**Pneumatic three-jaw parallel gripper for machine tending**

**Who and why**
- Buyers are integrators who build robot cells for lathes. They load raw round blanks and want one gripper that fits their standard plate, hoses and switches.
- Volume: 300 a year.

**What it must do**
- Grip blanks of 88 to 98 mm outside diameter, with at least 2 mm clear all round before closing. Marks on the raw skin are acceptable.
- Bring every diameter to the same centre.
- Hold 14 kg hanging below the robot, with a safety of 2 against slipping on oily steel.
- Grip with 830 N per jaw at 6 bar; withstand 7 bar.
- Carry a static moment of 85 N m on one jaw.
- Full opening or closing travel in 0.12 s.

**Limits**
- Height from robot plate to fingertips: 125 mm.
- Swing: 220 mm diameter, jaws open.
- Mass, complete: 4 kg.

**Must fit**
- Robot plate: three M8 screws at 120 degrees, one on the hose side, and two 6 mm dowels square to that side, all on a 98 mm circle. Some users fit M6 screws from the fingers' side instead.
- Hoses with 7/16-20 JIC 37 degree ends (SAE J514).
- Some plates supply air through two holes, 24.6 mm apart and 45.9 mm from the centre line towards the hose side.
- The cell's 4 mm round magnetic switches, reporting open and closed.

**Environment and service**
- 5 to 60 °C, coolant splash and fine chips.
- Worn gripping faces are changed with the gripper on the robot.
- Users retool for other diameters without opening the gripper.

**Cost**
- Works cost up to €700 each; special tooling up to €10,000 in all.

**Design reasoning**

**What the blanks and the robot ask for**

From 2 mm clear of a 98 mm blank (radius 51) to an 88 mm blank (radius 44), each jaw needs 7 mm of travel. The 14 kg blank weighs 137 N. With a safety of 2 that is 275 N of friction from 3 × 830 = 2,490 N of grip, so the faces need a friction of 0.11. Three loads size the structure: 7 bar in the cylinder, the grip, and 85 N m on one jaw.

**1. One piston for three jaws**

Three separate cylinders would each need a 42 mm bore for 830 N at 6 bar, even without friction. They would still need a linkage to keep the jaws centred. One central piston and one wedge give force and centring together. The wedge has three inclined T-slots, and each jaw ends in a T-hook, so the jaws are driven both ways.

**2. A wedge angle of 38 degrees**

The piston travels 12 mm.
- At 30 degrees to the axis the jaws would travel 6.9 mm, which is too little.
- At 45 degrees they would travel 12 mm, but 830 N would need 82 per cent efficiency from the 3,050 N found below.
- At 38 degrees they travel 12 × tan 38° = 9.4 mm.

I reckon with 65 per cent efficiency. The piston must then give 3 × 830 × tan 38° / 0.65 = 2,990 N. Closing air acts on the rod side, so the bore is 82 mm round a 16 mm rod: 5,080 mm² × 0.6 N/mm² = 3,050 N.

Two smaller pistons in tandem would slim the cylinder. They would add a 24 mm chamber and a 7 mm partition, and the height would grow from 113.5 to 144.5 mm, past the limit.

**3. An aluminium body that is also the cylinder**

The body is 110 mm across and 68 mm high. About 330 cm³ of metal remains, which is 0.93 kg in aluminium and 2.6 kg in steel. Steel would take the gripper past 4 kg and would screen the magnets from the switches. I choose 7075-T6, hard anodised, because the jaws slide directly in it.

Cylinder, partition and wedge room lie on one axis. A cast body would need a die out of the €10,000, and its bore, channels and threads would still be machined. So all the made pieces are cut from bar or plate.

**4. Jaws that carry the moment**

Each jaw is 26.94 by 21.44 mm in a 27 by 21.5 mm channel, closed from below by the cover. Gripping presses its outer end on the roof at radius 55 and its inner end on the cover near radius 20. At 85 N m that is 85,000 / 35 = 2.4 kN at each place. Case-hardened 16MnCr5 jaws run on a hardened 420 stainless cover, 5.5 mm thick.

A push inwards on an open finger is worse. The jaw's full-width top then starts at radius 36.6 and the cover ends at 54.7 under the jaw's middle, so the couple has only 18 mm and the forces reach 4.7 kN.

**5. Hooks and wedge**

At 7 bar each hook is pulled with 3,556 / (3 × sin 38°) = 1.9 kN. With the jaws closed, two lips 2.7 mm wide and 11.4 mm long carry it at 31 MPa. The wedge is 450 HB steel, milled in the hard state, because a grinding wheel cannot reach under the lips. Its rim runs in the 52 mm room with 0.1 mm play. The piston has 0.3 mm in its bore, so the rim and the rod's bronze bush take most of any side load.

**6. Air paths, stops and switches**

The piston lands on the bush's flange when open and on the cap's boss when closed. Its ends are relieved, so neither passage is shut, and its seal never crosses one. At full speed the 3 mm passages see 5,281 mm² × 100 mm/s / 7.07 mm² = 75 m/s, well below the speed of sound.

The side ports are 1/16 NPT, with flare fittings for the hoses. That thread leaves 1.75 mm to the M8 thread beside the upper port; 1/8 NPT would leave 0.55 mm. Two plugged M4 holes in the mounting face lead into the ports for plates that supply air.

Two magnets in the piston work the switches in their grooves. A 2 mm pin clocks the piston to the wedge, and the jaws clock the wedge.

**7. Fingers that users can change**

The jaw ends at radius 67 when open. The 220 mm swing leaves 43 mm beyond it: a 10 mm C45 spacer, a 12 mm finger and 7 mm of pin use 29 mm. Another spacer or finger suits another diameter, and the air side stays shut. The pins of one finger stand proud; the others lie below the face.

The 42CrMo4 finger carries two O1 tool-steel pads. Oily smooth steel gives a friction of about 0.1, below the 0.11 needed, so the pads have crossed grooves. One M5 screw from outside holds each pad.

At the rated moment the lower pad sees 85,000 / 49.6 = 1,714 N. The finger's section through the screw holes then sees 1,714 × 47 / 331 mm³ = 243 MPa.

**Making**

- Body: turned, milled, hard anodised, bore polished.
- Cap and piston: turned aluminium, anodised. Bush: turned phosphor bronze.
- Wedge: turned and milled; rod and rim ground.
- Jaws: milled, case-hardened with their threads protected, ground.
- Cover: laser-cut, milled, hardened, ground.
- Spacers, fingers and pads: milled and blackened; the pads' teeth are hardened.
- Bought: screws, pins, magnets, plugs, fittings, retaining ring and four nitrile O-rings.

There are no cables inside. Hoses, control valve and switches belong to the cell.

**Assembly and service**

1. Fit the rod seal in the bush. Press the bush, with retaining compound, and the cover dowels into the body.
2. With the body on its mounting face, insert the wedge with its key pin.
3. Slide each greased jaw along its slot. Screw on the cover and turn the body over.
4. Fit the piston with magnets and seals, then its M8 bolt. At 20 N m it clamps with about 20 / (0.2 × 0.008) = 12.5 kN; the jaws take the torque.
5. Fit cap, retaining ring, plugs and fittings. Test stroke and leakage.
6. Build up the fingers, pin them to the jaws and bolt them on.

Pads and fingers come off on the robot. The piston seals need the gripper off its plate.

**Check against the brief**

- Diameters: met. The pads open to 104 mm and close to 85.3 mm, with 3 mm clear round a 98 mm blank.
- Same centre: one wedge drives all jaws; the error from play is to be tested.
- 830 N per jaw: to be tested. Without friction it is 3,050 / (3 × tan 38°) = 1,300 N, so 64 per cent must survive. If less does, the wedge angle must shrink, which spends some of the 2.4 mm of spare travel.
- 14 kg: to be tested, with the pads' friction on oily blanks.
- 7 bar: to be proof-tested. The cap's thrust is 3.8 kN.
- 85 N m: to be tested, above all inwards with the jaws open. The bending of the cover and the pull on its M5 screws at 4.7 kN have to be worked out first.
- 0.12 s: to be tested with the check valve fitted, which opening air must first unlock. It needs 100 mm/s at the piston.
- Height: met, 113.5 of 125 mm. Swing: met, 193 of 220 mm over the proud pins.
- Mass: 3.4 kg by estimate, to be weighed.
- Plate and M6 screws: met. Three M8 threads and two 6 mm H7 holes lie on the 98 mm circle; M6 screws pass the 6.8 mm core holes, and their 10 mm heads fit the 13.5 mm reliefs.
- Hoses: met with 7/16-20, 37 degree fittings, but a plate wider than the gripper leaves no room for a spanner at the upper port, so the hoses go on first.
- Plate air: to be tested. The plate must carry the seals, with only 0.9 mm of face between one hole and a switch groove, and the hose ports must be plugged.
- Switches: they fit, 4 mm in 4.2 mm grooves, but lie about 18 mm from the magnets' centres. Switching is to be tested.
- 5 to 60 °C: to be tested.
- Splash and chips: missed in part. The cover's rim runs on unbroken under each jaw, because a notch there, 18.5 mm wide and 8 mm deep, would let chips into the channel from below. The jaws have no wipers and need cleaning and grease. Before release each channel's mouth must get a wiper, thin enough for the 67 − 9.4 − 55 = 2.6 mm left between body and spacer when closed; its fixing on the round body has to be worked out, and its drag has to be tested with the grip, for which the piston has only 3,050 − 2,990 = 60 N to spare.
- Pad change: met. Each pad's single M5 screw comes out from the finger's outer side, clear of the plate.
- Retooling: the gripper stays shut, but the fingers must be pulled off tight spring pins; to be tested.
- Cost and tooling: not costed. Before release both must be worked out for 300 a year, against €700 each and €10,000 in all. Cutting from bar and plate, standard O-rings and the absence of dies serve both.

One more trade-off: the wedge does not lock itself, so lost air releases the blank, which can injure someone. Before release the gripper still needs a pilot-operated check valve right at its closing port, or in a plate that supplies the air, so that a burst hose cannot drop the blank. Its room has to be worked out, and a vent must free the jaws for service. The model does not yet show these changes: it lacks the wipers, the check valve and the vent.

design.py (build123d, millimetres) builds the pieces and their assembly, and ends with product, the parts list, where each made piece names the folder of its shop programs. Its other words: bodies: what moves as one, the first standing still; joins: how the copies of a body hold; joints: a tree, each at 0 in the pose drawn; flexible: thin and springy; stops: copies that meet at the end of a range; loops: pins that close a linkage; cables: drawn only; order: each copy with the way it comes from, and how far; show: about six seconds of the product at work; stands: false if it is held, hung or bolted down; mounted: what a wall, door or bench holds; along: threaded on before the wire is fixed; part_of: the larger machine; carries: the load of its use; yearly: how many are made in a year; spec: the ratings, loads, sizes and flows of such a product; drives: what moves each axis; tools: tool points with their payload; tolerances: datums, sizes and fits that matter, by piece.

FILE: design.py
"""Pneumatic three-jaw parallel gripper, tooled to grip an outside diameter."""
import math

from build123d import *


# Body. Depths count down from the mounting face, angles from +X.
BODY_D, BODY_H, RIM_CHAMFER = 110, 68, 0.7
EDGE, LEAD_IN, ROOT = 0.3, 0.5, 0.5  # broken edges, lead-in chamfers, inside radii of hardened pieces
JAW_ANGLES = (-30, 90, 210)
BOLT_ANGLES = (-90, 30, 150)
BOLT_CIRCLE, BOLT_D, DOWEL_D = 98, 8, 6  # to the robot's adapter plate: three M8, and two H7 holes for ISO 8734 dowels
BOLT_THREAD, BOLT_DRILL, DOWEL_DEPTH = 12, 6.8, 8  # the core holes also pass M6 screws from the fingers' side
RELIEF_W, RELIEF_DEPTH = 13.5, 37.5
CHANNEL_W, CHANNEL_H = 27, 21.5
SEAT_D, SEAT_CHAMFER = 85, 0.8
SEAT_DEPTH = 4.8
RING_ID, RING_DEPTH, RING_GAP, RING_GAP_ANGLE = 79.6, 1.4, 20, -90
RING_OD, RING_T, RING_GROOVE_W = 87.6, 1.5, 1.6  # squeezed, the ring passes between the seat and the cap's boss
RING_NOTCH_R, RING_NOTCH_DEPTH, RING_NOTCH_FROM_END = 3.5, 2.7, 2  # a pick gets behind either end
# The throat takes the cap's seal, and the upper passage opens into it. The piston's seal passes it freely and is squeezed only below it
THROAT_D, THROAT_DEPTH, THROAT_MOUTH_D, THROAT_LEAD = 83.2, 11.8, 84, 0.9
BORE_D, BORE_DEPTH, BORE_LEAD = 82, 34, 1.7
PARTITION_T, WEDGE_ROOM_D = 7, 52  # the room's wall guides the wedge's rim

# Air: the upper port opens the jaws, the lower one closes them.
PORTS = ((9.7, 8.3), (-9.7, 29.3))  # x, depth
# Their thread is 1/16-27 NPT to ASME B1.20.1, which leaves a wall to the M8 thread and to the sensor groove. Its taper is left out
PORT_D, PORT_PITCH, PORT_DRILL = 7.9, 0.941, 6.3
SPOT_D, SPOT_Y = 13.5, 52.8
PORT_THREAD, PORT_DEPTH = 8.8, 10.3  # 7.4 of full thread and a bottoming tap's lead; a wrench-tight stem goes in 6.9
PASSAGE_D, PASSAGE_DROP = 3, 1.6  # below the port's axis
FEED_X, FEED_Y, FEED_D = 12.3, 45.9, 4  # M4 feeds in the mounting face
FEED_DRILL, FEED_THREAD, FEED_DEPTHS, PLUG_L, PLUG_SUNK = 3.3, 4.4, (8, 28.5), 3, 0.3  # a plug seats in the thread's run-out, clear of the fitting's stem
SENSORS = ((17.5, 47.4), (22.8, 45.5))  # x, distance in front of the axis
SENSOR_D, SENSOR_MOUTH, SENSOR_CHAMFER = 4.2, 3.6, 0.3  # C-slots for 4 mm round magnetic switches
SENSOR_ENTRY = (38, 63)  # open to its full width between these depths

# Cap
CAP_BOSS_D, CAP_SUNK = 76.5, 0.3
CAP_FLANGE_PLAY, CAP_PLAY, CAP_END_PLAY = 0.2, 0.15, 0.25  # anodising takes 0.05 of each; the air holds the flange against the ring
CAP_STOP_D, CAP_STOP_DEPTH, CAP_STOP_H, CAP_POCKET_D, CAP_POCKET_H = 34, 9, 0.4, 20, 5
CAP_SEAL, CAP_GROOVE_D, CAP_GROOVE_W, CAP_LAND = (80, 1.5), 80.9, 2, 2.8  # the land above the groove carries the cylinder's thrust

# Piston, rod and bush
STROKE, PISTON_H, PISTON_PLAY = 12, 12, 0.3  # only its seal touches the bore
PISTON_RELIEF_D, PISTON_RELIEF_TOP, PISTON_SKIRT = 78, 2, 2.5
PISTON_SEAL, PISTON_GROOVE_D, PISTON_GROOVE_W, PISTON_GROOVE_Z = (76, 3), 76.7, 3.6, 3.7  # squeezed 12 per cent
PULLER_XS, PULLER_D, PULLER_THREAD, PULLER_DRILL, PULLER_DRILLED = (-22, 28), 4, 7, 3.3, 8.5  # a handle that fits one way round holds, clocks and pulls the piston
ROD_D, ROD_PLAY, SOCKET_H = 16, 0.08, 3  # pressing the bush in takes up to 0.04 of the play
ROD_BOLT_D, ROD_BOLT_L, ROD_BOLT_HOLE, ROD_THREAD, ROD_DRILL, ROD_DRILLED = 8, 20, 8.4, 13, 6.8, 17
BOLT_SEAL, BOLT_SEAL_SEAT_D, BOLT_SEAL_SEAT_H = (8, 1.5), 11.8, 1.2
KEY_PIN_D, KEY_PIN_L, KEY_PIN_R, KEY_PIN_PROUD, KEY_HOLE_D, KEY_MOUTH_D = 2, 8, 6, 2.5, 2.2, 3.2  # the mouth finds the pin from 7 degrees off
MAGNET_D, MAGNET_H, MAGNET_R, MAGNET_ANGLES, GLUE_GAP = 8, 4, 33, (-74.5, -58.5), 0.1  # they face the sensor grooves
BUSH_D, BUSH_TIGHT, BUSH_FLANGE_D, BUSH_FLANGE_T = 22, 0.06, 27, 1  # the bush is h7 in an H7 seat
ROD_SEAL, ROD_GROOVE_D, ROD_GROOVE_W, ROD_GROOVE_Z = (16, 2), 19.3, 2.65, 3.6

# Wedge and hooks. Thicknesses count square to the slot's floor.
WEDGE_ANGLE, WEDGE_PLAY, WEDGE_TIP_D, WEDGE_H, WEDGE_GAP = 38, 0.1, 36, 16, 0.5
WEDGE_D = WEDGE_ROOM_D - WEDGE_PLAY
SLOT_R, SLOT_W, SLOT_T, SLOT_NECK = 6, 14.4, 4, 8.6
HOOK_W, HOOK_NECK, HOOK_PLAY, HOOK_SHOULDER, HOOK_HEEL = 14, 7, 0.04, 10, 4
HOOK_LEAD, HOOK_LEAD_H = 0.8, 2  # the bevel that leads the hook under the wedge's lips
SLOPE = math.tan(math.radians(WEDGE_ANGLE))
JAW_STROKE = STROKE * SLOPE

# Jaws
JAW_END, JAW_PLAY = 67, 0.06
JAW_L = 53
JAW_W, JAW_H = CHANNEL_W - JAW_PLAY, CHANNEL_H - JAW_PLAY
HOLE_PITCH, SCREW_DROP, PIN_DROP = 17.2, 13.3, 4.3  # drops count down from the finger's top
SCREW_D, SCREW_HOLE, PIN_D, PIN_PROUD = 6, 6.6, 5, 7  # the right finger's pins stand proud, the others lie below the face
SCREW_L, JAW_THREAD, JAW_DRILL, JAW_DRILLED = 35, 15, 5, 18
LONG_PIN_L, SHORT_PIN_L, JAW_PIN_DEPTH = 40, 30, 12

# Cover
COVER_T = 5.5  # its rim runs on under each jaw and keeps chips out from below
COVER_RECESS_D, COVER_RECESS_H = 39, 2
COVER_SCREW_AT, COVER_SCREW_D, COVER_SCREW_L, COVER_HOLE, COVER_SINK = (37, 20), 5, 16, 5.5, 11.6
COVER_THREAD, COVER_DRILL, COVER_DRILLED = 12.5, 4.2, 15.5
COVER_PIN_D, COVER_PIN_L, COVER_PIN_R, COVER_PIN_IN, COVER_PIN_TIGHT, COVER_PIN_HOLE = 4, 10, 34, 7, 0.02, 4.2

# Spacers, fingers and pads
SPACER_T, SPACER_H = 10, 27.5
FINGER_W, FINGER_H, FINGER_T, FINGER_FILLET = 27, 67, 12, 4.5
FOOT_L, FOOT_H, FOOT_BEVEL, HEEL_H, HEEL_ANGLE = 21.5, 32.5, 6.5, 22, 20
PAD_W, PAD_PROUD, PAD_Z, PAD_GROOVES, PAD_TOOTH = 12.7, 3.5, 13, 4, 1.1
PAD_T, PAD_PLAY = 9.5, 0.1
PAD_BORE_D = 10.5
PAD_SCREW_D, PAD_SCREW_L, PAD_HOLE, PAD_GRIP, PAD_THREAD, PAD_DRILL, PAD_DRILLED = 5, 16, 5.5, 5, 6.2, 4.2, 7.4

# Flare fittings: SAE J514 37 degree flare, 7/16-20 UNF, on a 1/16 NPT stem, wrench tight, whose taper is left out
FITTING_TIP_Y, FITTING_L, FITTING_BORE, FITTING_TURNS = 79, 33, 4, (45, 40)
FITTING_AF, FITTING_HEX_H = 12.7, 6
FLARE_L, FLARE_D, FLARE_ROOT_D, FLARE_NOSE_D, FLARE_ANGLE, FLARE_PITCH, FLARE_TURNS = 14, 11.1, 9.6, 4.9, 37, 1.27, 6  # the bare thread is a row of rings

# Heads of the bought screws: diameter, key
SCREW_HEAD, PAD_SCREW_HEAD, COVER_SCREW_KEY, PLUG_KEY = (10, 5), (8.5, 4), 3, 2
ROD_BOLT_HEAD = (17.8, 1.5, 13.2, 4.4, 5)  # collar's diameter and thickness, dome's diameter, height, key; tightened to 20 N m

# Heights above the floor, and places that follow from the sizes
BODY_Z = FINGER_H - CHANNEL_H
TOP_Z = BODY_Z + BODY_H
JAW_Z = BODY_Z + JAW_PLAY / 2
PISTON_Z = TOP_Z - BORE_DEPTH + BUSH_FLANGE_T
BUSH_Z = TOP_Z - BORE_DEPTH - PARTITION_T
WEDGE_Z = BODY_Z - COVER_RECESS_H + WEDGE_GAP
ROD_TOP = PISTON_Z + SOCKET_H - WEDGE_Z
CAP_Z = TOP_Z - CAP_STOP_DEPTH
CAP_SEAT = CAP_STOP_DEPTH - SEAT_DEPTH + CAP_END_PLAY
CAP_SHOULDER = CAP_STOP_DEPTH - RING_DEPTH - RING_T
CAP_SEAL_Z = CAP_SHOULDER - CAP_LAND - CAP_GROOVE_W / 2
CAP_SEAL_BORE = (CAP_GROOVE_D + THROAT_D) / 2 - CAP_SEAL[1]  # stretched, and squeezed alike on both sides
FINGER_R = JAW_END + SPACER_T
PAD_SEAT = PAD_T - PAD_PROUD - FOOT_L
PAD_SCREW_SEAT = PAD_SEAT - PAD_GRIP + PAD_SCREW_L
PAD_HEIGHTS = (PAD_Z - PAD_W / 2, PAD_Z + PAD_W / 2)
HOLE_YS = (-HOLE_PITCH / 2, HOLE_PITCH / 2)
FROM_BASE = (Align.CENTER, Align.CENTER, Align.MIN)
UNDERSIDE = Plane.XY.rotated((180, 0, 0))


def polar(radius, angle, across=0):
    """x and y of a point that lies radius along a ray and across to its left."""
    a = math.radians(angle)
    return radius * math.cos(a) - across * math.sin(a), radius * math.sin(a) + across * math.cos(a)


BOLTS = [polar(BOLT_CIRCLE / 2, a) for a in BOLT_ANGLES]
DOWELS = [(side * BOLT_CIRCLE / 2, 0) for side in (1, -1)]
FEEDS = [(side * FEED_X, -FEED_Y) for side in (1, -1)]
COVER_SCREWS = [polar(COVER_SCREW_AT[0], a, side * COVER_SCREW_AT[1]) for a in JAW_ANGLES for side in (-1, 1)]
COVER_PINS = [polar(COVER_PIN_R, a) for a in BOLT_ANGLES[1:]]
MAGNETS = [polar(MAGNET_R, a) for a in MAGNET_ANGLES]
KEY_PIN_AT = polar(KEY_PIN_R, BOLT_ANGLES[0])
PULLERS = [(x, 0) for x in PULLER_XS]


def hook_x(offset, z):
    """x in the jaw, at its height z, of the plane that lies offset outside the floor of the wedge's slot."""
    return SLOT_R + offset / math.cos(math.radians(WEDGE_ANGLE)) + (JAW_Z + z - WEDGE_Z) * SLOPE - JAW_END


def section(*points):
    """A closed outline in the XZ plane."""
    with BuildSketch(Plane.XZ) as sketch:
        with BuildLine():
            Polyline(*points, close=True)
        make_face()
    return sketch.sketch


def reliefs():
    """The three round-ended notches that clear the heads of mounting screws."""
    with BuildSketch() as sketch:
        with PolarLocations(BOLT_CIRCLE / 2 + RELIEF_W / 2, len(BOLT_ANGLES), BOLT_ANGLES[0]):
            SlotCenterToCenter(RELIEF_W, RELIEF_W)
    return sketch.sketch


def make_body():
    r, seat, throat, bore, bush, room = BODY_D / 2, SEAT_D / 2, THROAT_D / 2, BORE_D / 2, BUSH_D / 2, WEDGE_ROOM_D / 2
    groove, step, lead, floor = BODY_H - RING_DEPTH, BODY_H - SEAT_DEPTH, BODY_H - THROAT_DEPTH, BODY_H - BORE_DEPTH
    with BuildPart() as body:
        revolve(section(
            (room + LEAD_IN, 0), (r - EDGE, 0), (r, EDGE), (r, BODY_H - RIM_CHAMFER), (r - RIM_CHAMFER, BODY_H),
            (seat + SEAT_CHAMFER, BODY_H), (seat, BODY_H - SEAT_CHAMFER), (seat, groove), (RING_OD / 2, groove),
            (RING_OD / 2, groove - RING_GROOVE_W), (seat, groove - RING_GROOVE_W), (seat, step), (THROAT_MOUTH_D / 2, step), (throat, step - THROAT_LEAD),
            (throat, lead), (bore, lead - BORE_LEAD), (bore, floor), (bush + LEAD_IN, floor), (bush, floor - LEAD_IN),
            (bush, floor - PARTITION_T), (room, floor - PARTITION_T), (room, LEAD_IN)), Axis.Z)
        # Jaw channels and bolt reliefs
        for angle in JAW_ANGLES:
            with BuildSketch(Plane.YZ.rotated((0, 0, angle))):
                Rectangle(CHANNEL_W, 2 * CHANNEL_H)
                RegularPolygon(CHANNEL_W / 2 + EDGE, 4)  # lead-in for the jaw
            extrude(amount=r, mode=Mode.SUBTRACT)
        extrude(reliefs(), BODY_H - RELIEF_DEPTH, mode=Mode.SUBTRACT)
        # Mounting face
        with Locations((0, 0, BODY_H)):
            with Locations(*BOLTS):
                CounterSinkHole(BOLT_D / 2, BOLT_D / 2 + EDGE, BOLT_THREAD, 90)
                Hole(BOLT_DRILL / 2, RELIEF_DEPTH + 1)
            with Locations(*DOWELS):
                CounterSinkHole(DOWEL_D / 2, DOWEL_D / 2 + LEAD_IN, DOWEL_DEPTH, 90)
            for feed, depth in zip(FEEDS, FEED_DEPTHS):
                with Locations(feed):
                    CounterSinkHole(FEED_D / 2, FEED_D / 2 + EDGE / 2, FEED_THREAD, 90)
                    Hole(FEED_DRILL / 2, depth)
            with Locations(*[(x, -y) for x, y in SENSORS]):
                CounterSinkHole(SENSOR_D / 2, SENSOR_D / 2 + SENSOR_CHAMFER, SENSOR_ENTRY[0], 90)
        # Sensor grooves: a narrow mouth above, the full width below
        entry_l, entry_z = SENSOR_ENTRY[1] - SENSOR_ENTRY[0], BODY_H - sum(SENSOR_ENTRY) / 2
        for x, y in SENSORS:
            with BuildSketch(Plane.XZ.offset(y)):
                with Locations((x, entry_z)):
                    SlotCenterToCenter(entry_l, SENSOR_D, rotation=90)
                    Rectangle(SENSOR_MOUTH, BODY_H, align=(Align.CENTER, Align.MIN))
            extrude(amount=r - y, mode=Mode.SUBTRACT)
            with BuildSketch(Plane.XZ.offset(y)):
                with Locations((x, entry_z)):
                    SlotCenterToCenter(entry_l, SENSOR_D, rotation=90)
                    Rectangle(SENSOR_D, BODY_H, align=(Align.MIN, Align.CENTER), mode=Mode.SUBTRACT)
            revolve(axis=Axis((x, -y, 0), (0, 0, 1)), mode=Mode.SUBTRACT)
        # Side ports and their passages into the bore
        for x, depth in PORTS:
            with Locations(Plane.XZ.offset(SPOT_Y)):
                with Locations((x, BODY_H - depth)):
                    Cylinder(SPOT_D / 2, r - SPOT_Y, align=FROM_BASE, mode=Mode.SUBTRACT)
                    CounterSinkHole(PORT_D / 2, PORT_D / 2 + EDGE, PORT_THREAD, 90)
                    Hole(PORT_DRILL / 2, PORT_DEPTH)
                with Locations((x, BODY_H - depth - PASSAGE_DROP)):
                    Hole(PASSAGE_D / 2, SPOT_Y - bore + PASSAGE_D)
        # Cover face
        with Locations(UNDERSIDE):
            with Locations(*[(x, -y) for x, y in COVER_SCREWS]):
                CounterSinkHole(COVER_SCREW_D / 2, COVER_SCREW_D / 2 + EDGE, COVER_THREAD, 90)
                Hole(COVER_DRILL / 2, COVER_DRILLED)
            with Locations(*[(x, -y) for x, y in COVER_PINS]):
                CounterSinkHole((COVER_PIN_D - COVER_PIN_TIGHT) / 2, COVER_PIN_D / 2 + EDGE, COVER_PIN_IN + LEAD_IN, 90)
    return body.part


def make_cap():
    flange, r = (SEAT_D - CAP_FLANGE_PLAY) / 2, (THROAT_D - CAP_PLAY) / 2
    boss, root, stop, pocket = CAP_BOSS_D / 2, CAP_GROOVE_D / 2, CAP_STOP_D / 2, CAP_POCKET_D / 2
    top, low, high = CAP_STOP_DEPTH - CAP_SUNK, CAP_SEAL_Z - CAP_GROOVE_W / 2, CAP_SEAL_Z + CAP_GROOVE_W / 2
    with BuildPart() as cap:
        revolve(section(
            (0, CAP_POCKET_H), (pocket, CAP_POCKET_H), (pocket, LEAD_IN), (pocket + LEAD_IN, 0), (stop, 0), (stop + CAP_STOP_H, CAP_STOP_H),
            (r - EDGE, CAP_STOP_H), (r, CAP_STOP_H + EDGE), (r, low), (root, low), (root, high), (r, high), (r, CAP_SEAT),
            (flange - EDGE / 2, CAP_SEAT), (flange, CAP_SEAT + EDGE / 2), (flange, CAP_SHOULDER),
            (boss, CAP_SHOULDER), (boss, top - EDGE), (boss - EDGE, top), (0, top)), Axis.Z)
    return cap.part


def make_piston():
    r, relief, root, socket = (BORE_D - PISTON_PLAY) / 2, PISTON_RELIEF_D / 2, PISTON_GROOVE_D / 2, ROD_D / 2
    crown, low, high = PISTON_H - PISTON_RELIEF_TOP, PISTON_GROOVE_Z, PISTON_GROOVE_Z + PISTON_GROOVE_W
    pocket = (MAGNET_D + GLUE_GAP) / 2
    with BuildPart() as piston:
        revolve(section(
            (0, SOCKET_H), (socket, SOCKET_H), (socket, EDGE), (socket + EDGE, 0), (relief - EDGE, 0), (relief, EDGE), (relief, PISTON_SKIRT),
            (r - EDGE, PISTON_SKIRT), (r, PISTON_SKIRT + EDGE), (r, low), (root, low), (root, high), (r, high),
            (r, crown - EDGE), (r - EDGE, crown), (relief, crown), (relief, PISTON_H - EDGE), (relief - EDGE, PISTON_H), (0, PISTON_H)), Axis.Z)
        with Locations((0, 0, PISTON_H)):
            CounterBoreHole(ROD_BOLT_HOLE / 2, BOLT_SEAL_SEAT_D / 2, BOLT_SEAL_SEAT_H)
            with Locations(*PULLERS):
                CounterSinkHole(PULLER_D / 2, PULLER_D / 2 + EDGE, PULLER_THREAD, 90)
                Hole(PULLER_DRILL / 2, PULLER_DRILLED)
        with Locations(UNDERSIDE):
            with Locations(*[(x, -y) for x, y in MAGNETS]):
                CounterSinkHole(pocket, pocket + EDGE, MAGNET_H + GLUE_GAP, 90)
        with Locations(Pos(*KEY_PIN_AT, SOCKET_H) * UNDERSIDE.location):
            CounterSinkHole(KEY_HOLE_D / 2, KEY_MOUTH_D / 2, KEY_PIN_PROUD + LEAD_IN, 118)
    return piston.part


def make_rod_bush():
    r, bore, root, top = (BUSH_D + BUSH_TIGHT) / 2, ROD_D / 2, ROD_GROOVE_D / 2, PARTITION_T + BUSH_FLANGE_T
    low, high = ROD_GROOVE_Z, ROD_GROOVE_Z + ROD_GROOVE_W
    with BuildPart() as bush:
        revolve(section(
            (bore + LEAD_IN, 0), (r - EDGE, 0), (r, 2 * EDGE), (r, PARTITION_T), (BUSH_FLANGE_D / 2, PARTITION_T), (BUSH_FLANGE_D / 2, top),
            (bore + EDGE, top), (bore, top - EDGE), (bore, high), (root, high), (root, low), (bore, low), (bore, LEAD_IN)), Axis.Z)
    return bush.part


def make_wedge():
    r, tip, rod = WEDGE_D / 2, WEDGE_TIP_D / 2, (ROD_D - ROD_PLAY) / 2
    with BuildPart() as wedge:
        revolve(section(
            (0, 0), (tip, 0), (r, (r - tip) / SLOPE), (r, WEDGE_H - EDGE), (r - EDGE, WEDGE_H), (rod + LEAD_IN, WEDGE_H), (rod, WEDGE_H + LEAD_IN),
            (rod, ROD_TOP - 2 * LEAD_IN), (rod - EDGE, ROD_TOP), (0, ROD_TOP)), Axis.Z)
        # Three inclined T-slots
        for angle in JAW_ANGLES:
            with BuildSketch(Plane(Rot(0, 0, angle) * Pos(SLOT_R, 0, 0) * Rot(0, WEDGE_ANGLE, 0))):
                Rectangle(SLOT_T, SLOT_W, align=(Align.MIN, Align.CENTER))
                Rectangle(HOOK_SHOULDER, SLOT_NECK, align=(Align.MIN, Align.CENTER))
            extrude(amount=2 * WEDGE_H, both=True, mode=Mode.SUBTRACT)
        with Locations((0, 0, ROD_TOP)):
            CounterSinkHole(ROD_BOLT_D / 2, ROD_BOLT_D / 2 + EDGE / 2, ROD_THREAD, 90)
            Hole(ROD_DRILL / 2, ROD_DRILLED)
            with Locations(KEY_PIN_AT):
                Hole(KEY_PIN_D / 2, KEY_PIN_L - KEY_PIN_PROUD)
    return wedge.part


def make_jaw():
    front, back = HOOK_PLAY / 2, SLOT_T - HOOK_PLAY / 2
    nose_z, lead_z = (-JAW_L - hook_x(front, 0)) / SLOPE, JAW_H - HOOK_LEAD_H
    with BuildPart() as jaw:
        # The bar that slides, with its inclined shoulder
        extrude(section((0, 0), (0, JAW_H), (hook_x(HOOK_SHOULDER, JAW_H), JAW_H), (hook_x(HOOK_SHOULDER, 0), 0)), JAW_W / 2, both=True)
        chamfer(jaw.edges().filter_by(Axis.X) + jaw.faces().sort_by(Axis.X)[-1].edges(), EDGE)
        # Neck and head of the T-hook, which enters the wedge with its upper end
        extrude(section((-JAW_L, 0), (-JAW_L, nose_z), (hook_x(front, JAW_H), JAW_H), (-JAW_L / 2, JAW_H), (-JAW_L / 2, 0)), HOOK_NECK / 2, both=True)
        extrude(section((-JAW_L, HOOK_HEEL), (-JAW_L, nose_z), (hook_x(front, JAW_H), JAW_H), (hook_x(back - HOOK_LEAD, JAW_H), JAW_H),
                        (hook_x(back, lead_z), lead_z), (hook_x(back, HOOK_HEEL), HOOK_HEEL)), HOOK_W / 2, both=True)
        chamfer(jaw.edges().filter_by(Axis.X).group_by(Axis.Z)[-1].filter_by(lambda e: abs(abs(e.center().Y) - HOOK_W / 2) < 0.01), LEAD_IN)
        beside_neck = jaw.edges().filter_by(lambda e: all(abs(abs(v.Y) - HOOK_NECK / 2) < 0.01 for v in e.vertices()))
        fillet(beside_neck.filter_by(Axis.Y, reverse=True).filter_by(lambda e: e.is_interior), ROOT)
        with Locations(Plane.YZ):
            with Locations(*[(y, FINGER_H - JAW_Z - SCREW_DROP) for y in HOLE_YS]):
                CounterSinkHole(SCREW_D / 2, SCREW_D / 2 + EDGE, JAW_THREAD, 90)
                Hole(JAW_DRILL / 2, JAW_DRILLED)
            with Locations(*[(y, FINGER_H - JAW_Z - PIN_DROP) for y in HOLE_YS]):
                CounterSinkHole(PIN_D / 2, PIN_D / 2 + EDGE, JAW_PIN_DEPTH, 90)
    return jaw.part


def make_cover():
    with BuildPart() as cover:
        with BuildSketch():
            Circle(BODY_D / 2)
            add(reliefs(), mode=Mode.SUBTRACT)
        extrude(amount=COVER_T)
        chamfer(cover.edges().filter_by(Axis.Z, reverse=True), EDGE)
        with Locations((0, 0, COVER_T)):
            Hole(COVER_RECESS_D / 2, COVER_RECESS_H)
            fillet(cover.edges(Select.LAST).filter_by(GeomType.CIRCLE).sort_by(Axis.Z)[0], ROOT)
            with Locations(*COVER_PINS):
                CounterSinkHole(COVER_PIN_HOLE / 2, COVER_PIN_HOLE / 2 + EDGE, COVER_PIN_L - COVER_PIN_IN + LEAD_IN, 90)
        chamfer(cover.faces().sort_by(Axis.Z)[-1].inner_wires().sort_by(SortBy.LENGTH)[-1].edges(), EDGE)
        with Locations(UNDERSIDE):
            with Locations(*[(x, -y) for x, y in COVER_SCREWS]):
                CounterSinkHole(COVER_HOLE / 2, COVER_SINK / 2, COVER_T, 90)
    return cover.part


def make_spacer():
    with BuildPart() as spacer:
        Box(SPACER_T, FINGER_W, SPACER_H, align=(Align.MIN, Align.CENTER, Align.MAX))
        chamfer(spacer.edges().filter_by(Axis.X, reverse=True), EDGE)
        for face in (Plane.YZ.offset(SPACER_T), Plane((0, 0, 0), x_dir=(0, -1, 0), z_dir=(-1, 0, 0))):
            with Locations(face):
                for d, drop in ((SCREW_HOLE, SCREW_DROP), (PIN_D, PIN_DROP)):
                    with Locations(*[(y, -drop) for y in HOLE_YS]):
                        CounterSinkHole(d / 2, d / 2 + EDGE, SPACER_T, 90)
    return spacer.part


def make_finger():
    heel = FINGER_T - HEEL_H * math.tan(math.radians(HEEL_ANGLE))
    side, flat = FINGER_W / 2, FINGER_W / 2 - FOOT_BEVEL
    with BuildPart() as finger:
        extrude(section((0, FINGER_H), (0, FOOT_H), (FOOT_BEVEL - FOOT_L, FOOT_H), (-FOOT_L, FOOT_H - FOOT_BEVEL), (-FOOT_L, 0),
                        (heel, 0), (FINGER_T, HEEL_H), (FINGER_T, FINGER_H)), side, both=True)
        fillet(finger.edges().filter_by(Axis.Y).sort_by_distance((0, 0, FOOT_H))[0], FINGER_FILLET)
        chamfer(finger.edges().filter_by(Axis.Y, reverse=True), EDGE)
        # Bevels beside the nose and along the sole
        with BuildSketch():
            Polygon((-FOOT_L, -flat), (FOOT_BEVEL - FOOT_L, -side), (-FOOT_L, -side), align=None)
            mirror(about=Plane.XZ)
        extrude(amount=FOOT_H, dir=(0, 0, 1), mode=Mode.SUBTRACT)
        with BuildSketch(Plane.YZ):
            Polygon((flat, 0), (side, 0), (side, FOOT_BEVEL), align=None)
            mirror(about=Plane.YZ)
        extrude(amount=FOOT_L, both=True, mode=Mode.SUBTRACT)
        # Slot for the pads
        with Locations((PAD_SEAT, 0, 0)):
            Box(PAD_T, PAD_W + PAD_PLAY, FOOT_H, align=(Align.MAX, Align.CENTER, Align.MIN), mode=Mode.SUBTRACT)
        with Locations(Plane.YZ.offset(FINGER_T)):
            for d, drop in ((SCREW_HOLE, SCREW_DROP), (PIN_D, PIN_DROP)):
                with Locations(*[(y, FINGER_H - drop) for y in HOLE_YS]):
                    CounterSinkHole(d / 2, d / 2 + EDGE, FINGER_T, 90)
            with Locations(*[(0, z) for z in PAD_HEIGHTS]):
                CounterBoreHole(PAD_HOLE / 2, PAD_BORE_D / 2, FINGER_T - PAD_SCREW_SEAT)
    return finger.part


def make_pad():
    with BuildPart() as pad:
        Box(PAD_W, PAD_W, PAD_T, align=FROM_BASE)
        chamfer(pad.faces().sort_by(Axis.Z)[0].edges(), EDGE)
        # Crossed 90 degree grooves leave pyramid teeth
        for plane in (Plane.XZ, Plane.YZ):
            with BuildSketch(plane):
                with Locations((0, PAD_T)):
                    with GridLocations(PAD_W / PAD_GROOVES, 0, PAD_GROOVES, 1):
                        RegularPolygon(PAD_TOOTH, 4)
            extrude(amount=PAD_W, both=True, mode=Mode.SUBTRACT)
        with Locations(UNDERSIDE):
            CounterSinkHole(PAD_SCREW_D / 2, PAD_SCREW_D / 2 + EDGE / 2, PAD_THREAD, 90)
            Hole(PAD_DRILL / 2, PAD_DRILLED)
    return pad.part


def make_flare_fitting():
    """The flare's tip is at z = 0; the stem points to -z."""
    root, crest, stem, bore = FLARE_ROOT_D / 2, FLARE_D / 2, PORT_D / 2, FITTING_BORE / 2
    cone = (root - FLARE_NOSE_D / 2) / math.tan(math.radians(FLARE_ANGLE))
    turns = [(radius, -cone - FLARE_PITCH * (1 + k + part)) for k in range(FLARE_TURNS) for radius, part in ((root, 0.1), (crest, 0.45), (crest, 0.6), (root, 0.95))]
    corner, flat, back = FITTING_AF / 2 / math.cos(math.radians(30)), FITTING_AF / 2 - EDGE, -FLARE_L - FITTING_HEX_H
    bevel = (corner - flat) * math.tan(math.radians(30))
    with BuildPart() as fitting:
        revolve(section(
            (bore, 0), (FLARE_NOSE_D / 2, 0), (root, -cone), *turns, (root, -FLARE_L), (flat, -FLARE_L), (corner, -FLARE_L - bevel),
            (corner, back + bevel), (flat, back), (stem, back), (stem, LEAD_IN - FITTING_L), (stem - LEAD_IN, -FITTING_L), (bore, -FITTING_L)), Axis.Z)
        with BuildSketch():
            RegularPolygon(FITTING_AF / 2, 6, major_radius=False)
        extrude(amount=-FITTING_L, mode=Mode.INTERSECT)
    return fitting.part


def make_retaining_ring():
    notch = RING_OD / 2 - RING_NOTCH_DEPTH + RING_NOTCH_R
    with BuildPart() as ring:
        revolve(section((RING_ID / 2, 0), (RING_OD / 2, 0), (RING_OD / 2, RING_T), (RING_ID / 2, RING_T)), Axis.Z, 360 - RING_GAP)
        with Locations(polar(notch, 0, RING_NOTCH_FROM_END), polar(notch, -RING_GAP, -RING_NOTCH_FROM_END)):
            Cylinder(RING_NOTCH_R, RING_T, align=FROM_BASE, mode=Mode.SUBTRACT)
    return ring.part


def make_cap_screw(d, length, head_d, key):
    """ISO 4762"""
    with BuildPart() as screw:
        revolve(section((0, -length), (0.4 * d, -length), (d / 2, 0.1 * d - length), (d / 2, 0), (head_d / 2, 0), (head_d / 2, 0.9 * d),
                        (head_d / 2 - 0.1 * d, d), (0, d)), Axis.Z)
        with BuildSketch(Plane.XY.offset(d)):
            RegularPolygon(key / 2, 6, major_radius=False)
        extrude(amount=-0.55 * d, mode=Mode.SUBTRACT)
    return screw.part


def make_countersunk_screw(d, length, key):
    """ISO 10642"""
    with BuildPart() as screw:
        revolve(section((0, -length), (0.4 * d, -length), (d / 2, 0.1 * d - length), (d / 2, -0.62 * d), (1.12 * d, 0), (0, 0)), Axis.Z)
        with BuildSketch():
            RegularPolygon(key / 2, 6, major_radius=False)
        extrude(amount=-0.44 * d, mode=Mode.SUBTRACT)
    return screw.part


def make_button_screw(d, length, collar_d, collar_t, dome_d, head_h, key):
    """ISO 7380-2, with a collar"""
    with BuildPart() as screw:
        with BuildSketch(Plane.XZ):
            with BuildLine():
                Polyline((0.4 * d, head_h), (0, head_h), (0, -length), (d / 2 - 0.6, -length), (d / 2, 0.6 - length), (d / 2, 0),
                         (collar_d / 2, 0), (collar_d / 2, collar_t), (dome_d / 2, collar_t))
                RadiusArc((dome_d / 2, collar_t), (0.4 * d, head_h), -d)
            make_face()
        revolve(axis=Axis.Z)
        with BuildSketch(Plane.XY.offset(head_h)):
            RegularPolygon(key / 2, 6, major_radius=False)
        extrude(amount=-0.6 * head_h, mode=Mode.SUBTRACT)
    return screw.part


def make_set_screw(d, length, key):
    """ISO 4026"""
    with BuildPart() as screw:
        revolve(section((0, -length), (0.38 * d, -length), (d / 2, 0.12 * d - length), (d / 2, 0), (0, 0)), Axis.Z)
        with BuildSketch():
            RegularPolygon(key / 2, 6, major_radius=False)
        extrude(amount=-0.39 * d, mode=Mode.SUBTRACT)
    return screw.part


def make_spring_pin(d, length):
    """ISO 8752, as it sits in its hole"""
    with BuildPart() as pin:
        Cylinder(d / 2, length, align=FROM_BASE)
        chamfer(pin.edges().filter_by(GeomType.CIRCLE), 0.08 * d)
        Cylinder(0.3 * d, length, align=FROM_BASE, mode=Mode.SUBTRACT)
        Box(d, 0.08 * d, length, align=(Align.MIN, Align.CENTER, Align.MIN), mode=Mode.SUBTRACT)
    return pin.part


def make_plain_pin(d, length, bevel):
    """An ISO 2338 dowel or a disc magnet"""
    with BuildPart() as pin:
        Cylinder(d / 2, length, align=FROM_BASE)
        chamfer(pin.edges().filter_by(GeomType.CIRCLE), bevel)
    return pin.part


def make_o_ring(bore, cord):
    with BuildPart() as ring:
        Torus((bore + cord) / 2, cord / 2)
    return ring.part

if __name__ == "__main__":
    jaw, spacer, finger, pad, fitting = make_jaw(), make_spacer(), make_finger(), make_pad(), make_flare_fitting()
    finger_screw, pad_screw = make_cap_screw(SCREW_D, SCREW_L, *SCREW_HEAD), make_cap_screw(PAD_SCREW_D, PAD_SCREW_L, *PAD_SCREW_HEAD)
    cover_screw, plug = make_countersunk_screw(COVER_SCREW_D, COVER_SCREW_L, COVER_SCREW_KEY), make_set_screw(FEED_D, PLUG_L, PLUG_KEY)
    long_pin, short_pin = make_spring_pin(PIN_D, LONG_PIN_L), make_spring_pin(PIN_D, SHORT_PIN_L)
    cover_pin, magnet = make_plain_pin(COVER_PIN_D, COVER_PIN_L, 0.4), make_plain_pin(MAGNET_D, MAGNET_H, 0.15)
    rays = [Rot(0, 0, angle) for angle in JAW_ANGLES]
    outward, inward = Rot(0, 90, 0), Rot(0, -90, 0)
    pin_r = FINGER_R + FINGER_T + PIN_PROUD - LONG_PIN_L
    assembly = Compound(children=[
        Pos(0, 0, BODY_Z) * make_body(),  # Body-1
        Pos(0, 0, CAP_Z) * make_cap(),  # Cap-1
        Pos(0, 0, CAP_Z + CAP_SEAL_Z) * make_o_ring(CAP_SEAL_BORE, CAP_SEAL[1]),  # Cap seal-1
        Pos(0, 0, TOP_Z - RING_DEPTH - RING_T) * Rot(0, 0, RING_GAP_ANGLE + RING_GAP / 2) * make_retaining_ring(),  # Retaining ring-1
        Pos(0, 0, BUSH_Z) * make_rod_bush(),  # Rod bush-1
        Pos(0, 0, BUSH_Z + ROD_GROOVE_Z + ROD_GROOVE_W / 2) * make_o_ring(*ROD_SEAL),  # Rod seal-1
        Pos(0, 0, BODY_Z - COVER_T) * make_cover(),  # Cover-1
        *[Pos(x, y, BODY_Z - COVER_T + (COVER_SINK - 2.24 * COVER_SCREW_D) / 2) * Rot(180, 0, 0) * cover_screw for x, y in COVER_SCREWS],  # Cover screw
        *[Pos(x, y, BODY_Z + COVER_PIN_IN - COVER_PIN_L) * cover_pin for x, y in COVER_PINS],  # Cover dowel
        *[Pos(x, -FITTING_TIP_Y, TOP_Z - depth) * Rot(90, 0, turn) * fitting for (x, depth), turn in zip(PORTS, FITTING_TURNS)],  # Flare fitting
        *[Pos(x, y, TOP_Z - PLUG_SUNK) * plug for x, y in FEEDS],  # Feed plug
        Pos(0, 0, PISTON_Z) * make_piston(),  # Piston-1
        Pos(0, 0, PISTON_Z + PISTON_GROOVE_Z + PISTON_GROOVE_W / 2) * make_o_ring(*PISTON_SEAL),  # Piston seal-1
        *[Pos(x, y, PISTON_Z + GLUE_GAP) * magnet for x, y in MAGNETS],  # Magnet
        Pos(0, 0, PISTON_Z + PISTON_H) * make_button_screw(ROD_BOLT_D, ROD_BOLT_L, *ROD_BOLT_HEAD),  # Piston bolt-1
        Pos(0, 0, PISTON_Z + PISTON_H - BOLT_SEAL_SEAT_H / 2) * make_o_ring(*BOLT_SEAL),  # Bolt seal-1
        Pos(*KEY_PIN_AT, WEDGE_Z + ROD_TOP + KEY_PIN_PROUD - KEY_PIN_L) * make_spring_pin(KEY_PIN_D, KEY_PIN_L),  # Key pin-1
        Pos(0, 0, WEDGE_Z) * make_wedge(),  # Wedge-1
        *[ray * Pos(JAW_END, 0, JAW_Z) * jaw for ray in rays],  # Jaw
        *[ray * Pos(JAW_END, 0, FINGER_H) * spacer for ray in rays],  # Spacer
        *[ray * Pos(FINGER_R, 0, 0) * finger for ray in rays],  # Finger
        *[ray * Pos(FINGER_R + PAD_SEAT, 0, z) * inward * pad for ray in rays for z in PAD_HEIGHTS],  # Pad
        *[ray * Pos(FINGER_R + PAD_SCREW_SEAT, 0, z) * outward * pad_screw for ray in rays for z in PAD_HEIGHTS],  # Pad screw
        *[ray * Pos(FINGER_R + FINGER_T, y, FINGER_H - SCREW_DROP) * outward * finger_screw for ray in rays for y in HOLE_YS],  # Finger screw
        *[rays[0] * Pos(pin_r, y, FINGER_H - PIN_DROP) * outward * long_pin for y in HOLE_YS],  # Long finger pin
        *[ray * Pos(pin_r, y, FINGER_H - PIN_DROP) * outward * short_pin for ray in rays[1:] for y in HOLE_YS],  # Finger pin
    ])

# Ratings: working and highest pressure, newtons of one jaw at working pressure after friction, kilograms of work, N mm on one jaw
BAR, MOST_BAR, GRIP, PAYLOAD, JAW_MOMENT = 6, 7, 830, 14, 85000
ROD_SIDE_AREA = math.pi / 4 * (BORE_D ** 2 - ROD_D ** 2)
OUT = [[*polar(1, angle), 0] for angle in JAW_ANGLES]
UP, DOWN, FRONT = [0, 0, 1], [0, 0, -1], [0, -1, 0]
PINS = [["Long finger pin-1", "Long finger pin-2"], ["Finger pin-1", "Finger pin-2"], ["Finger pin-3", "Finger pin-4"]]
HOOK_Z = WEDGE_Z + WEDGE_H - 2
TEETH_R, MOMENT_ARM = FINGER_R + PAD_SEAT - PAD_T, BODY_Z + CHANNEL_H / 2 - PAD_HEIGHTS[0]


def pair(name, k):
    """The two copies of a piece that belong to jaw k (0, 1 or 2)."""
    return [f"{name}-{2 * k + 1}", f"{name}-{2 * k + 2}"]


def against(way):
    return [-v for v in way]


product = {
    "name": "Pneumatic three-jaw parallel gripper",
    "yearly": 300,
    "pieces": {
        "Body": {"folder": "body", "material": "aluminium 7075-T6", "finish": "#8f866b anodised aluminium"},
        "Cap": {"folder": "cap", "material": "aluminium 6061-T6", "finish": "#83867a anodised aluminium"},
        "Piston": {"folder": "piston", "material": "aluminium 7075-T6", "finish": "anodised aluminium"},
        "Rod bush": {"folder": "rod_bush", "material": "phosphor bronze", "finish": "bronze"},
        "Wedge": {"folder": "wedge", "material": "wear steel 450 HB", "finish": "steel"},
        "Jaw": {"folder": "jaw", "material": "case-hardening steel 16MnCr5", "finish": "#97948e steel"},
        "Cover": {"folder": "cover", "material": "stainless steel 420", "finish": "#8e897c stainless steel"},
        "Spacer": {"folder": "spacer", "material": "steel C45", "finish": "#665f57 blackened steel"},
        "Finger": {"folder": "finger", "material": "alloy steel 42CrMo4", "finish": "#48453f blackened steel"},
        "Pad": {"folder": "pad", "material": "tool steel O1", "finish": "blackened steel"},
        "Flare fitting": {"bought": "straight male flare fitting JIC 7/16-20 x 1/16 NPT, 20 bar", "material": "steel", "finish": "zinc steel", "grams": 16,
                          "threads": [{"male": True, "d": PORT_D, "pitch": PORT_PITCH, "from": [0, 0, -FLARE_L - FITTING_HEX_H], "to": [0, 0, -FITTING_L]}]},
        "Retaining ring": {"bought": "flat-wire internal retaining ring for bore 85, section 4 x 1.5, with removal notches", "material": "spring steel", "finish": "#7a7772 steel", "grams": 12, "flexible": True},
        "Cap seal": {"bought": "ORING %gx%g" % CAP_SEAL, "material": "rubber NBR"},
        "Piston seal": {"bought": "ORING %gx%g" % PISTON_SEAL, "material": "rubber NBR"},
        "Rod seal": {"bought": "ORING %gx%g" % ROD_SEAL, "material": "rubber NBR"},
        "Bolt seal": {"bought": "ORING %gx%g" % BOLT_SEAL, "material": "rubber NBR"},
        "Magnet": {"bought": f"MAGNET {MAGNET_D}x{MAGNET_H}"},
        "Piston bolt": {"bought": f"button head screw with collar ISO 7380-2 M{ROD_BOLT_D}x{ROD_BOLT_L}, 10.9", "material": "steel", "finish": "blackened steel", "grams": 12,
                        "threads": [{"male": True, "d": ROD_BOLT_D, "pitch": 1.25, "from": [0, 0, 0], "to": [0, 0, -ROD_BOLT_L]}]},
        "Cover screw": {"bought": f"ISO10642 M{COVER_SCREW_D}x{COVER_SCREW_L}", "finish": "blackened steel"},
        "Finger screw": {"bought": f"ISO4762 M{SCREW_D}x{SCREW_L}", "finish": "blackened steel"},
        "Pad screw": {"bought": f"ISO4762 M{PAD_SCREW_D}x{PAD_SCREW_L}", "finish": "blackened steel"},
        "Feed plug": {"bought": f"ISO4026 M{FEED_D}x{PLUG_L}", "finish": "steel"},
        "Cover dowel": {"bought": f"ISO2338 {COVER_PIN_D}x{COVER_PIN_L}"},
        "Key pin": {"bought": f"slotted spring pin ISO 8752 {KEY_PIN_D}x{KEY_PIN_L}", "material": "spring steel", "finish": "blackened steel", "grams": 0.1},
        "Long finger pin": {"bought": f"slotted spring pin ISO 8752 {PIN_D}x{LONG_PIN_L}", "material": "spring steel", "finish": "blackened steel", "grams": 3.8},
        "Finger pin": {"bought": f"slotted spring pin ISO 8752 {PIN_D}x{SHORT_PIN_L}", "material": "spring steel", "finish": "blackened steel", "grams": 2.9},
    },
    "bodies": {
        "frame": ["Body-1"],
        "piston": ["Piston-1", "Piston seal-1", "Magnet-1", "Magnet-2", "Piston bolt-1", "Bolt seal-1", "Key pin-1", "Wedge-1"],
        **{f"jaw {k + 1}": [f"Jaw-{k + 1}", f"Spacer-{k + 1}", f"Finger-{k + 1}", *pair("Pad", k), *pair("Pad screw", k), *pair("Finger screw", k), *PINS[k]] for k in range(3)},
    },
    "joins": [
        ["Rod bush-1", "Body-1", "press"],  # with anaerobic retaining compound, which seals the seat against the cylinder's air
        ["Cover dowel-1", "Body-1", "press"], ["Cover dowel-2", "Body-1", "press"],
        ["Retaining ring-1", "Body-1", "snap"],  # pushed through a taper sleeve, it springs out into its groove
        ["Key pin-1", "Wedge-1", "press"],
        ["Magnet-1", "Piston-1", "glue"], ["Magnet-2", "Piston-1", "glue"],
        ["Feed plug-1", "Body-1", "glue"], ["Feed plug-2", "Body-1", "glue"],  # anaerobic thread sealant, as on the fittings; a key undoes it
        # All other screws go in with removable thread locker, which is not listed as a join
        *[[pin, f"{piece}-{k + 1}", "press"] for k in range(3) for pin in PINS[k] for piece in ("Finger", "Spacer", "Jaw")],
    ],
    "tolerances": {"Rod bush": {"features": [{"at": [(BUSH_D + BUSH_TIGHT) / 2, 0, PARTITION_T / 2], "size": "h7"}]}},
    "joints": [
        {"name": "piston", "type": "slide", "on": "frame", "moves": "piston", "at": [0, 0, BUSH_Z + PARTITION_T / 2], "axis": UP, "range": [0, STROKE]},
        *[{"name": f"jaw {k + 1}", "type": "slide", "on": "frame", "moves": f"jaw {k + 1}", "at": [*polar(BODY_D / 2 - CHANNEL_W / 2, angle), BODY_Z + CHANNEL_H / 2],
           "axis": against(OUT[k]), "range": [0, JAW_STROKE]} for k, angle in enumerate(JAW_ANGLES)],
    ],
    "stops": [{"joint": "piston", "at": 0, "between": ["Piston-1", "Rod bush-1"]}, {"joint": "piston", "at": STROKE, "between": ["Piston-1", "Cap-1"]}],
    "loops": [{"type": "slot", "between": ["piston", f"jaw {k + 1}"], "at": [*polar(JAW_END + hook_x(SLOT_T / 2, HOOK_Z - JAW_Z), angle), HOOK_Z],
               "axis": [*polar(0, angle, 1), 0], "along": [*polar(SLOPE, angle), 1]} for k, angle in enumerate(JAW_ANGLES)],
    "drives": [{"joint": "piston", "by": ["Body-1", "Piston-1"], "rated": round(ROD_SIDE_AREA * BAR / 10), "peak": round(ROD_SIDE_AREA * MOST_BAR / 10), "speed": 100, "brake": False}],
    # The work hangs in the teeth of all six pads, and its centre keeps its place to the body
    "tools": [{"on": "Body-1", "at": [0, 0, PAD_Z], "payload_kg": PAYLOAD}],
    "carries": [{"on": [name for k in range(3) for name in pair("Pad", k)], "newtons": round(PAYLOAD * 9.81)}],
    # Supply: air at 2 to 7 bar from a 5/2 valve on the robot, through the two flare fittings. The gripper has no electrics;
    # hoses and the magnetic switches for its grooves come with the machine.
    "cables": [],
    "order": [
        {"put": ["Body-1"]},
        {"group": "gland", "steps": [{"put": ["Rod bush-1"]}, {"put": ["Rod seal-1"], "from": UP, "travel": 10}]},
        {"put": ["@gland"], "from": UP, "travel": 50},
        # The body lies on its mounting face. The rod seal holds the wedge, each jaw slides down its slot onto its channel's roof, and the cover shuts them in
        {"put": ["Cover dowel-1", "Cover dowel-2"], "from": DOWN, "travel": 15},
        {"group": "wedge", "steps": [{"put": ["Wedge-1"]}, {"put": ["Key pin-1"], "from": UP, "travel": 10}]},
        {"put": ["@wedge"], "from": DOWN, "travel": 55},
        *[{"put": [f"Jaw-{k + 1}"], "from": [*polar(-SLOPE, angle), -1], "travel": 40} for k, angle in enumerate(JAW_ANGLES)],
        {"put": ["Cover-1"], "from": DOWN, "travel": 15},
        {"put": [f"Cover screw-{n + 1}" for n in range(len(COVER_SCREWS))], "from": DOWN, "travel": 20},
        # The body is turned over. The cover backs the wedge while the piston goes on, and the jaws take the bolt's torque
        {"group": "piston", "steps": [
            {"put": ["Piston-1"]}, {"put": ["Magnet-1", "Magnet-2"], "from": DOWN, "travel": 8},
            {"put": ["Piston seal-1"], "from": UP, "travel": 10}, {"put": ["Bolt seal-1"], "from": UP, "travel": 5}]},
        {"put": ["@piston"], "from": UP, "travel": 40},
        {"put": ["Piston bolt-1"], "from": UP, "travel": 50},
        {"group": "cap", "steps": [{"put": ["Cap-1"]}, {"put": ["Cap seal-1"], "from": DOWN, "travel": 10}]},
        {"put": ["@cap"], "from": UP, "travel": 15},
        {"put": ["Retaining ring-1"], "from": UP, "travel": 8},
        {"put": ["Feed plug-1", "Feed plug-2"], "from": UP, "travel": 8},
        {"put": ["Flare fitting-1"], "from": FRONT, "travel": 15},
        {"put": ["Flare fitting-2"], "from": FRONT, "travel": 15},
        *[step for k in range(3) for step in (
            {"group": f"finger {k + 1}", "steps": [
                {"put": [f"Finger-{k + 1}"]}, *[{"put": [name], "from": against(OUT[k]), "travel": 12} for name in pair("Pad", k)],
                {"put": pair("Pad screw", k), "from": OUT[k], "travel": 35},
                {"put": PINS[k], "from": OUT[k], "travel": 40},
                {"put": [f"Spacer-{k + 1}"], "from": against(OUT[k]), "travel": 25}]},
            {"put": [f"@finger {k + 1}"], "from": OUT[k], "travel": 50},
            {"put": pair("Finger screw", k), "from": OUT[k], "travel": 40})],
    ],
    "show": [{"move": {"piston": STROKE}, "seconds": 1}, {"move": {"piston": STROKE}, "seconds": 0.7}, {"move": {"piston": 0}, "seconds": 1},
             {"move": {"piston": 0}, "seconds": 0.7}, {"move": {"piston": STROKE}, "seconds": 1}, {"move": {"piston": STROKE}, "seconds": 0.6}, {"move": {"piston": 0}, "seconds": 1}],
    "stands": False, "mounted": ["Body-1"], "part_of": "robot arm",
    "spec": {
        "grams": 3400,
        "size": [None, None, TOP_Z],
        "mates": [["Body-1", f"PCD {BOLT_CIRCLE}"], ["Body-1", "1/16 NPT"]],
        "work": [{"drive": "piston", "by": "fluid", "out": "jaw 1", "travel": JAW_STROKE, "newtons": 3 * GRIP, "rated": round(ROD_SIDE_AREA * BAR / 10)}],
        "loads": [{"in": "Body-1", "bar": MOST_BAR},
                  *[{"on": f"Pad-{2 * k + 1}", "newtons": round(GRIP * MOST_BAR / BAR), "way": OUT[k], "at": [*polar(TEETH_R, angle), PAD_HEIGHTS[0]]} for k, angle in enumerate(JAW_ANGLES)],
                  *[{"on": "Pad-1", "newtons": round(JAW_MOMENT / MOMENT_ARM), "way": way, "at": [*polar(TEETH_R, JAW_ANGLES[0]), PAD_HEIGHTS[0]]}
                    for way in (OUT[0], against(OUT[0]), [*polar(0, JAW_ANGLES[0], 1), 0])]],
        "flows": [{"of": "air", "bar": BAR, "in": [x, 1 - FITTING_TIP_Y, TOP_Z - depth], "out": [x, PASSAGE_D - BORE_D / 2, TOP_Z - chamber], "bore": PASSAGE_D - 0.5}
                  for (x, depth), chamber in zip(PORTS, (CAP_STOP_DEPTH, BORE_DEPTH - BUSH_FLANGE_T / 2))],
    },
}
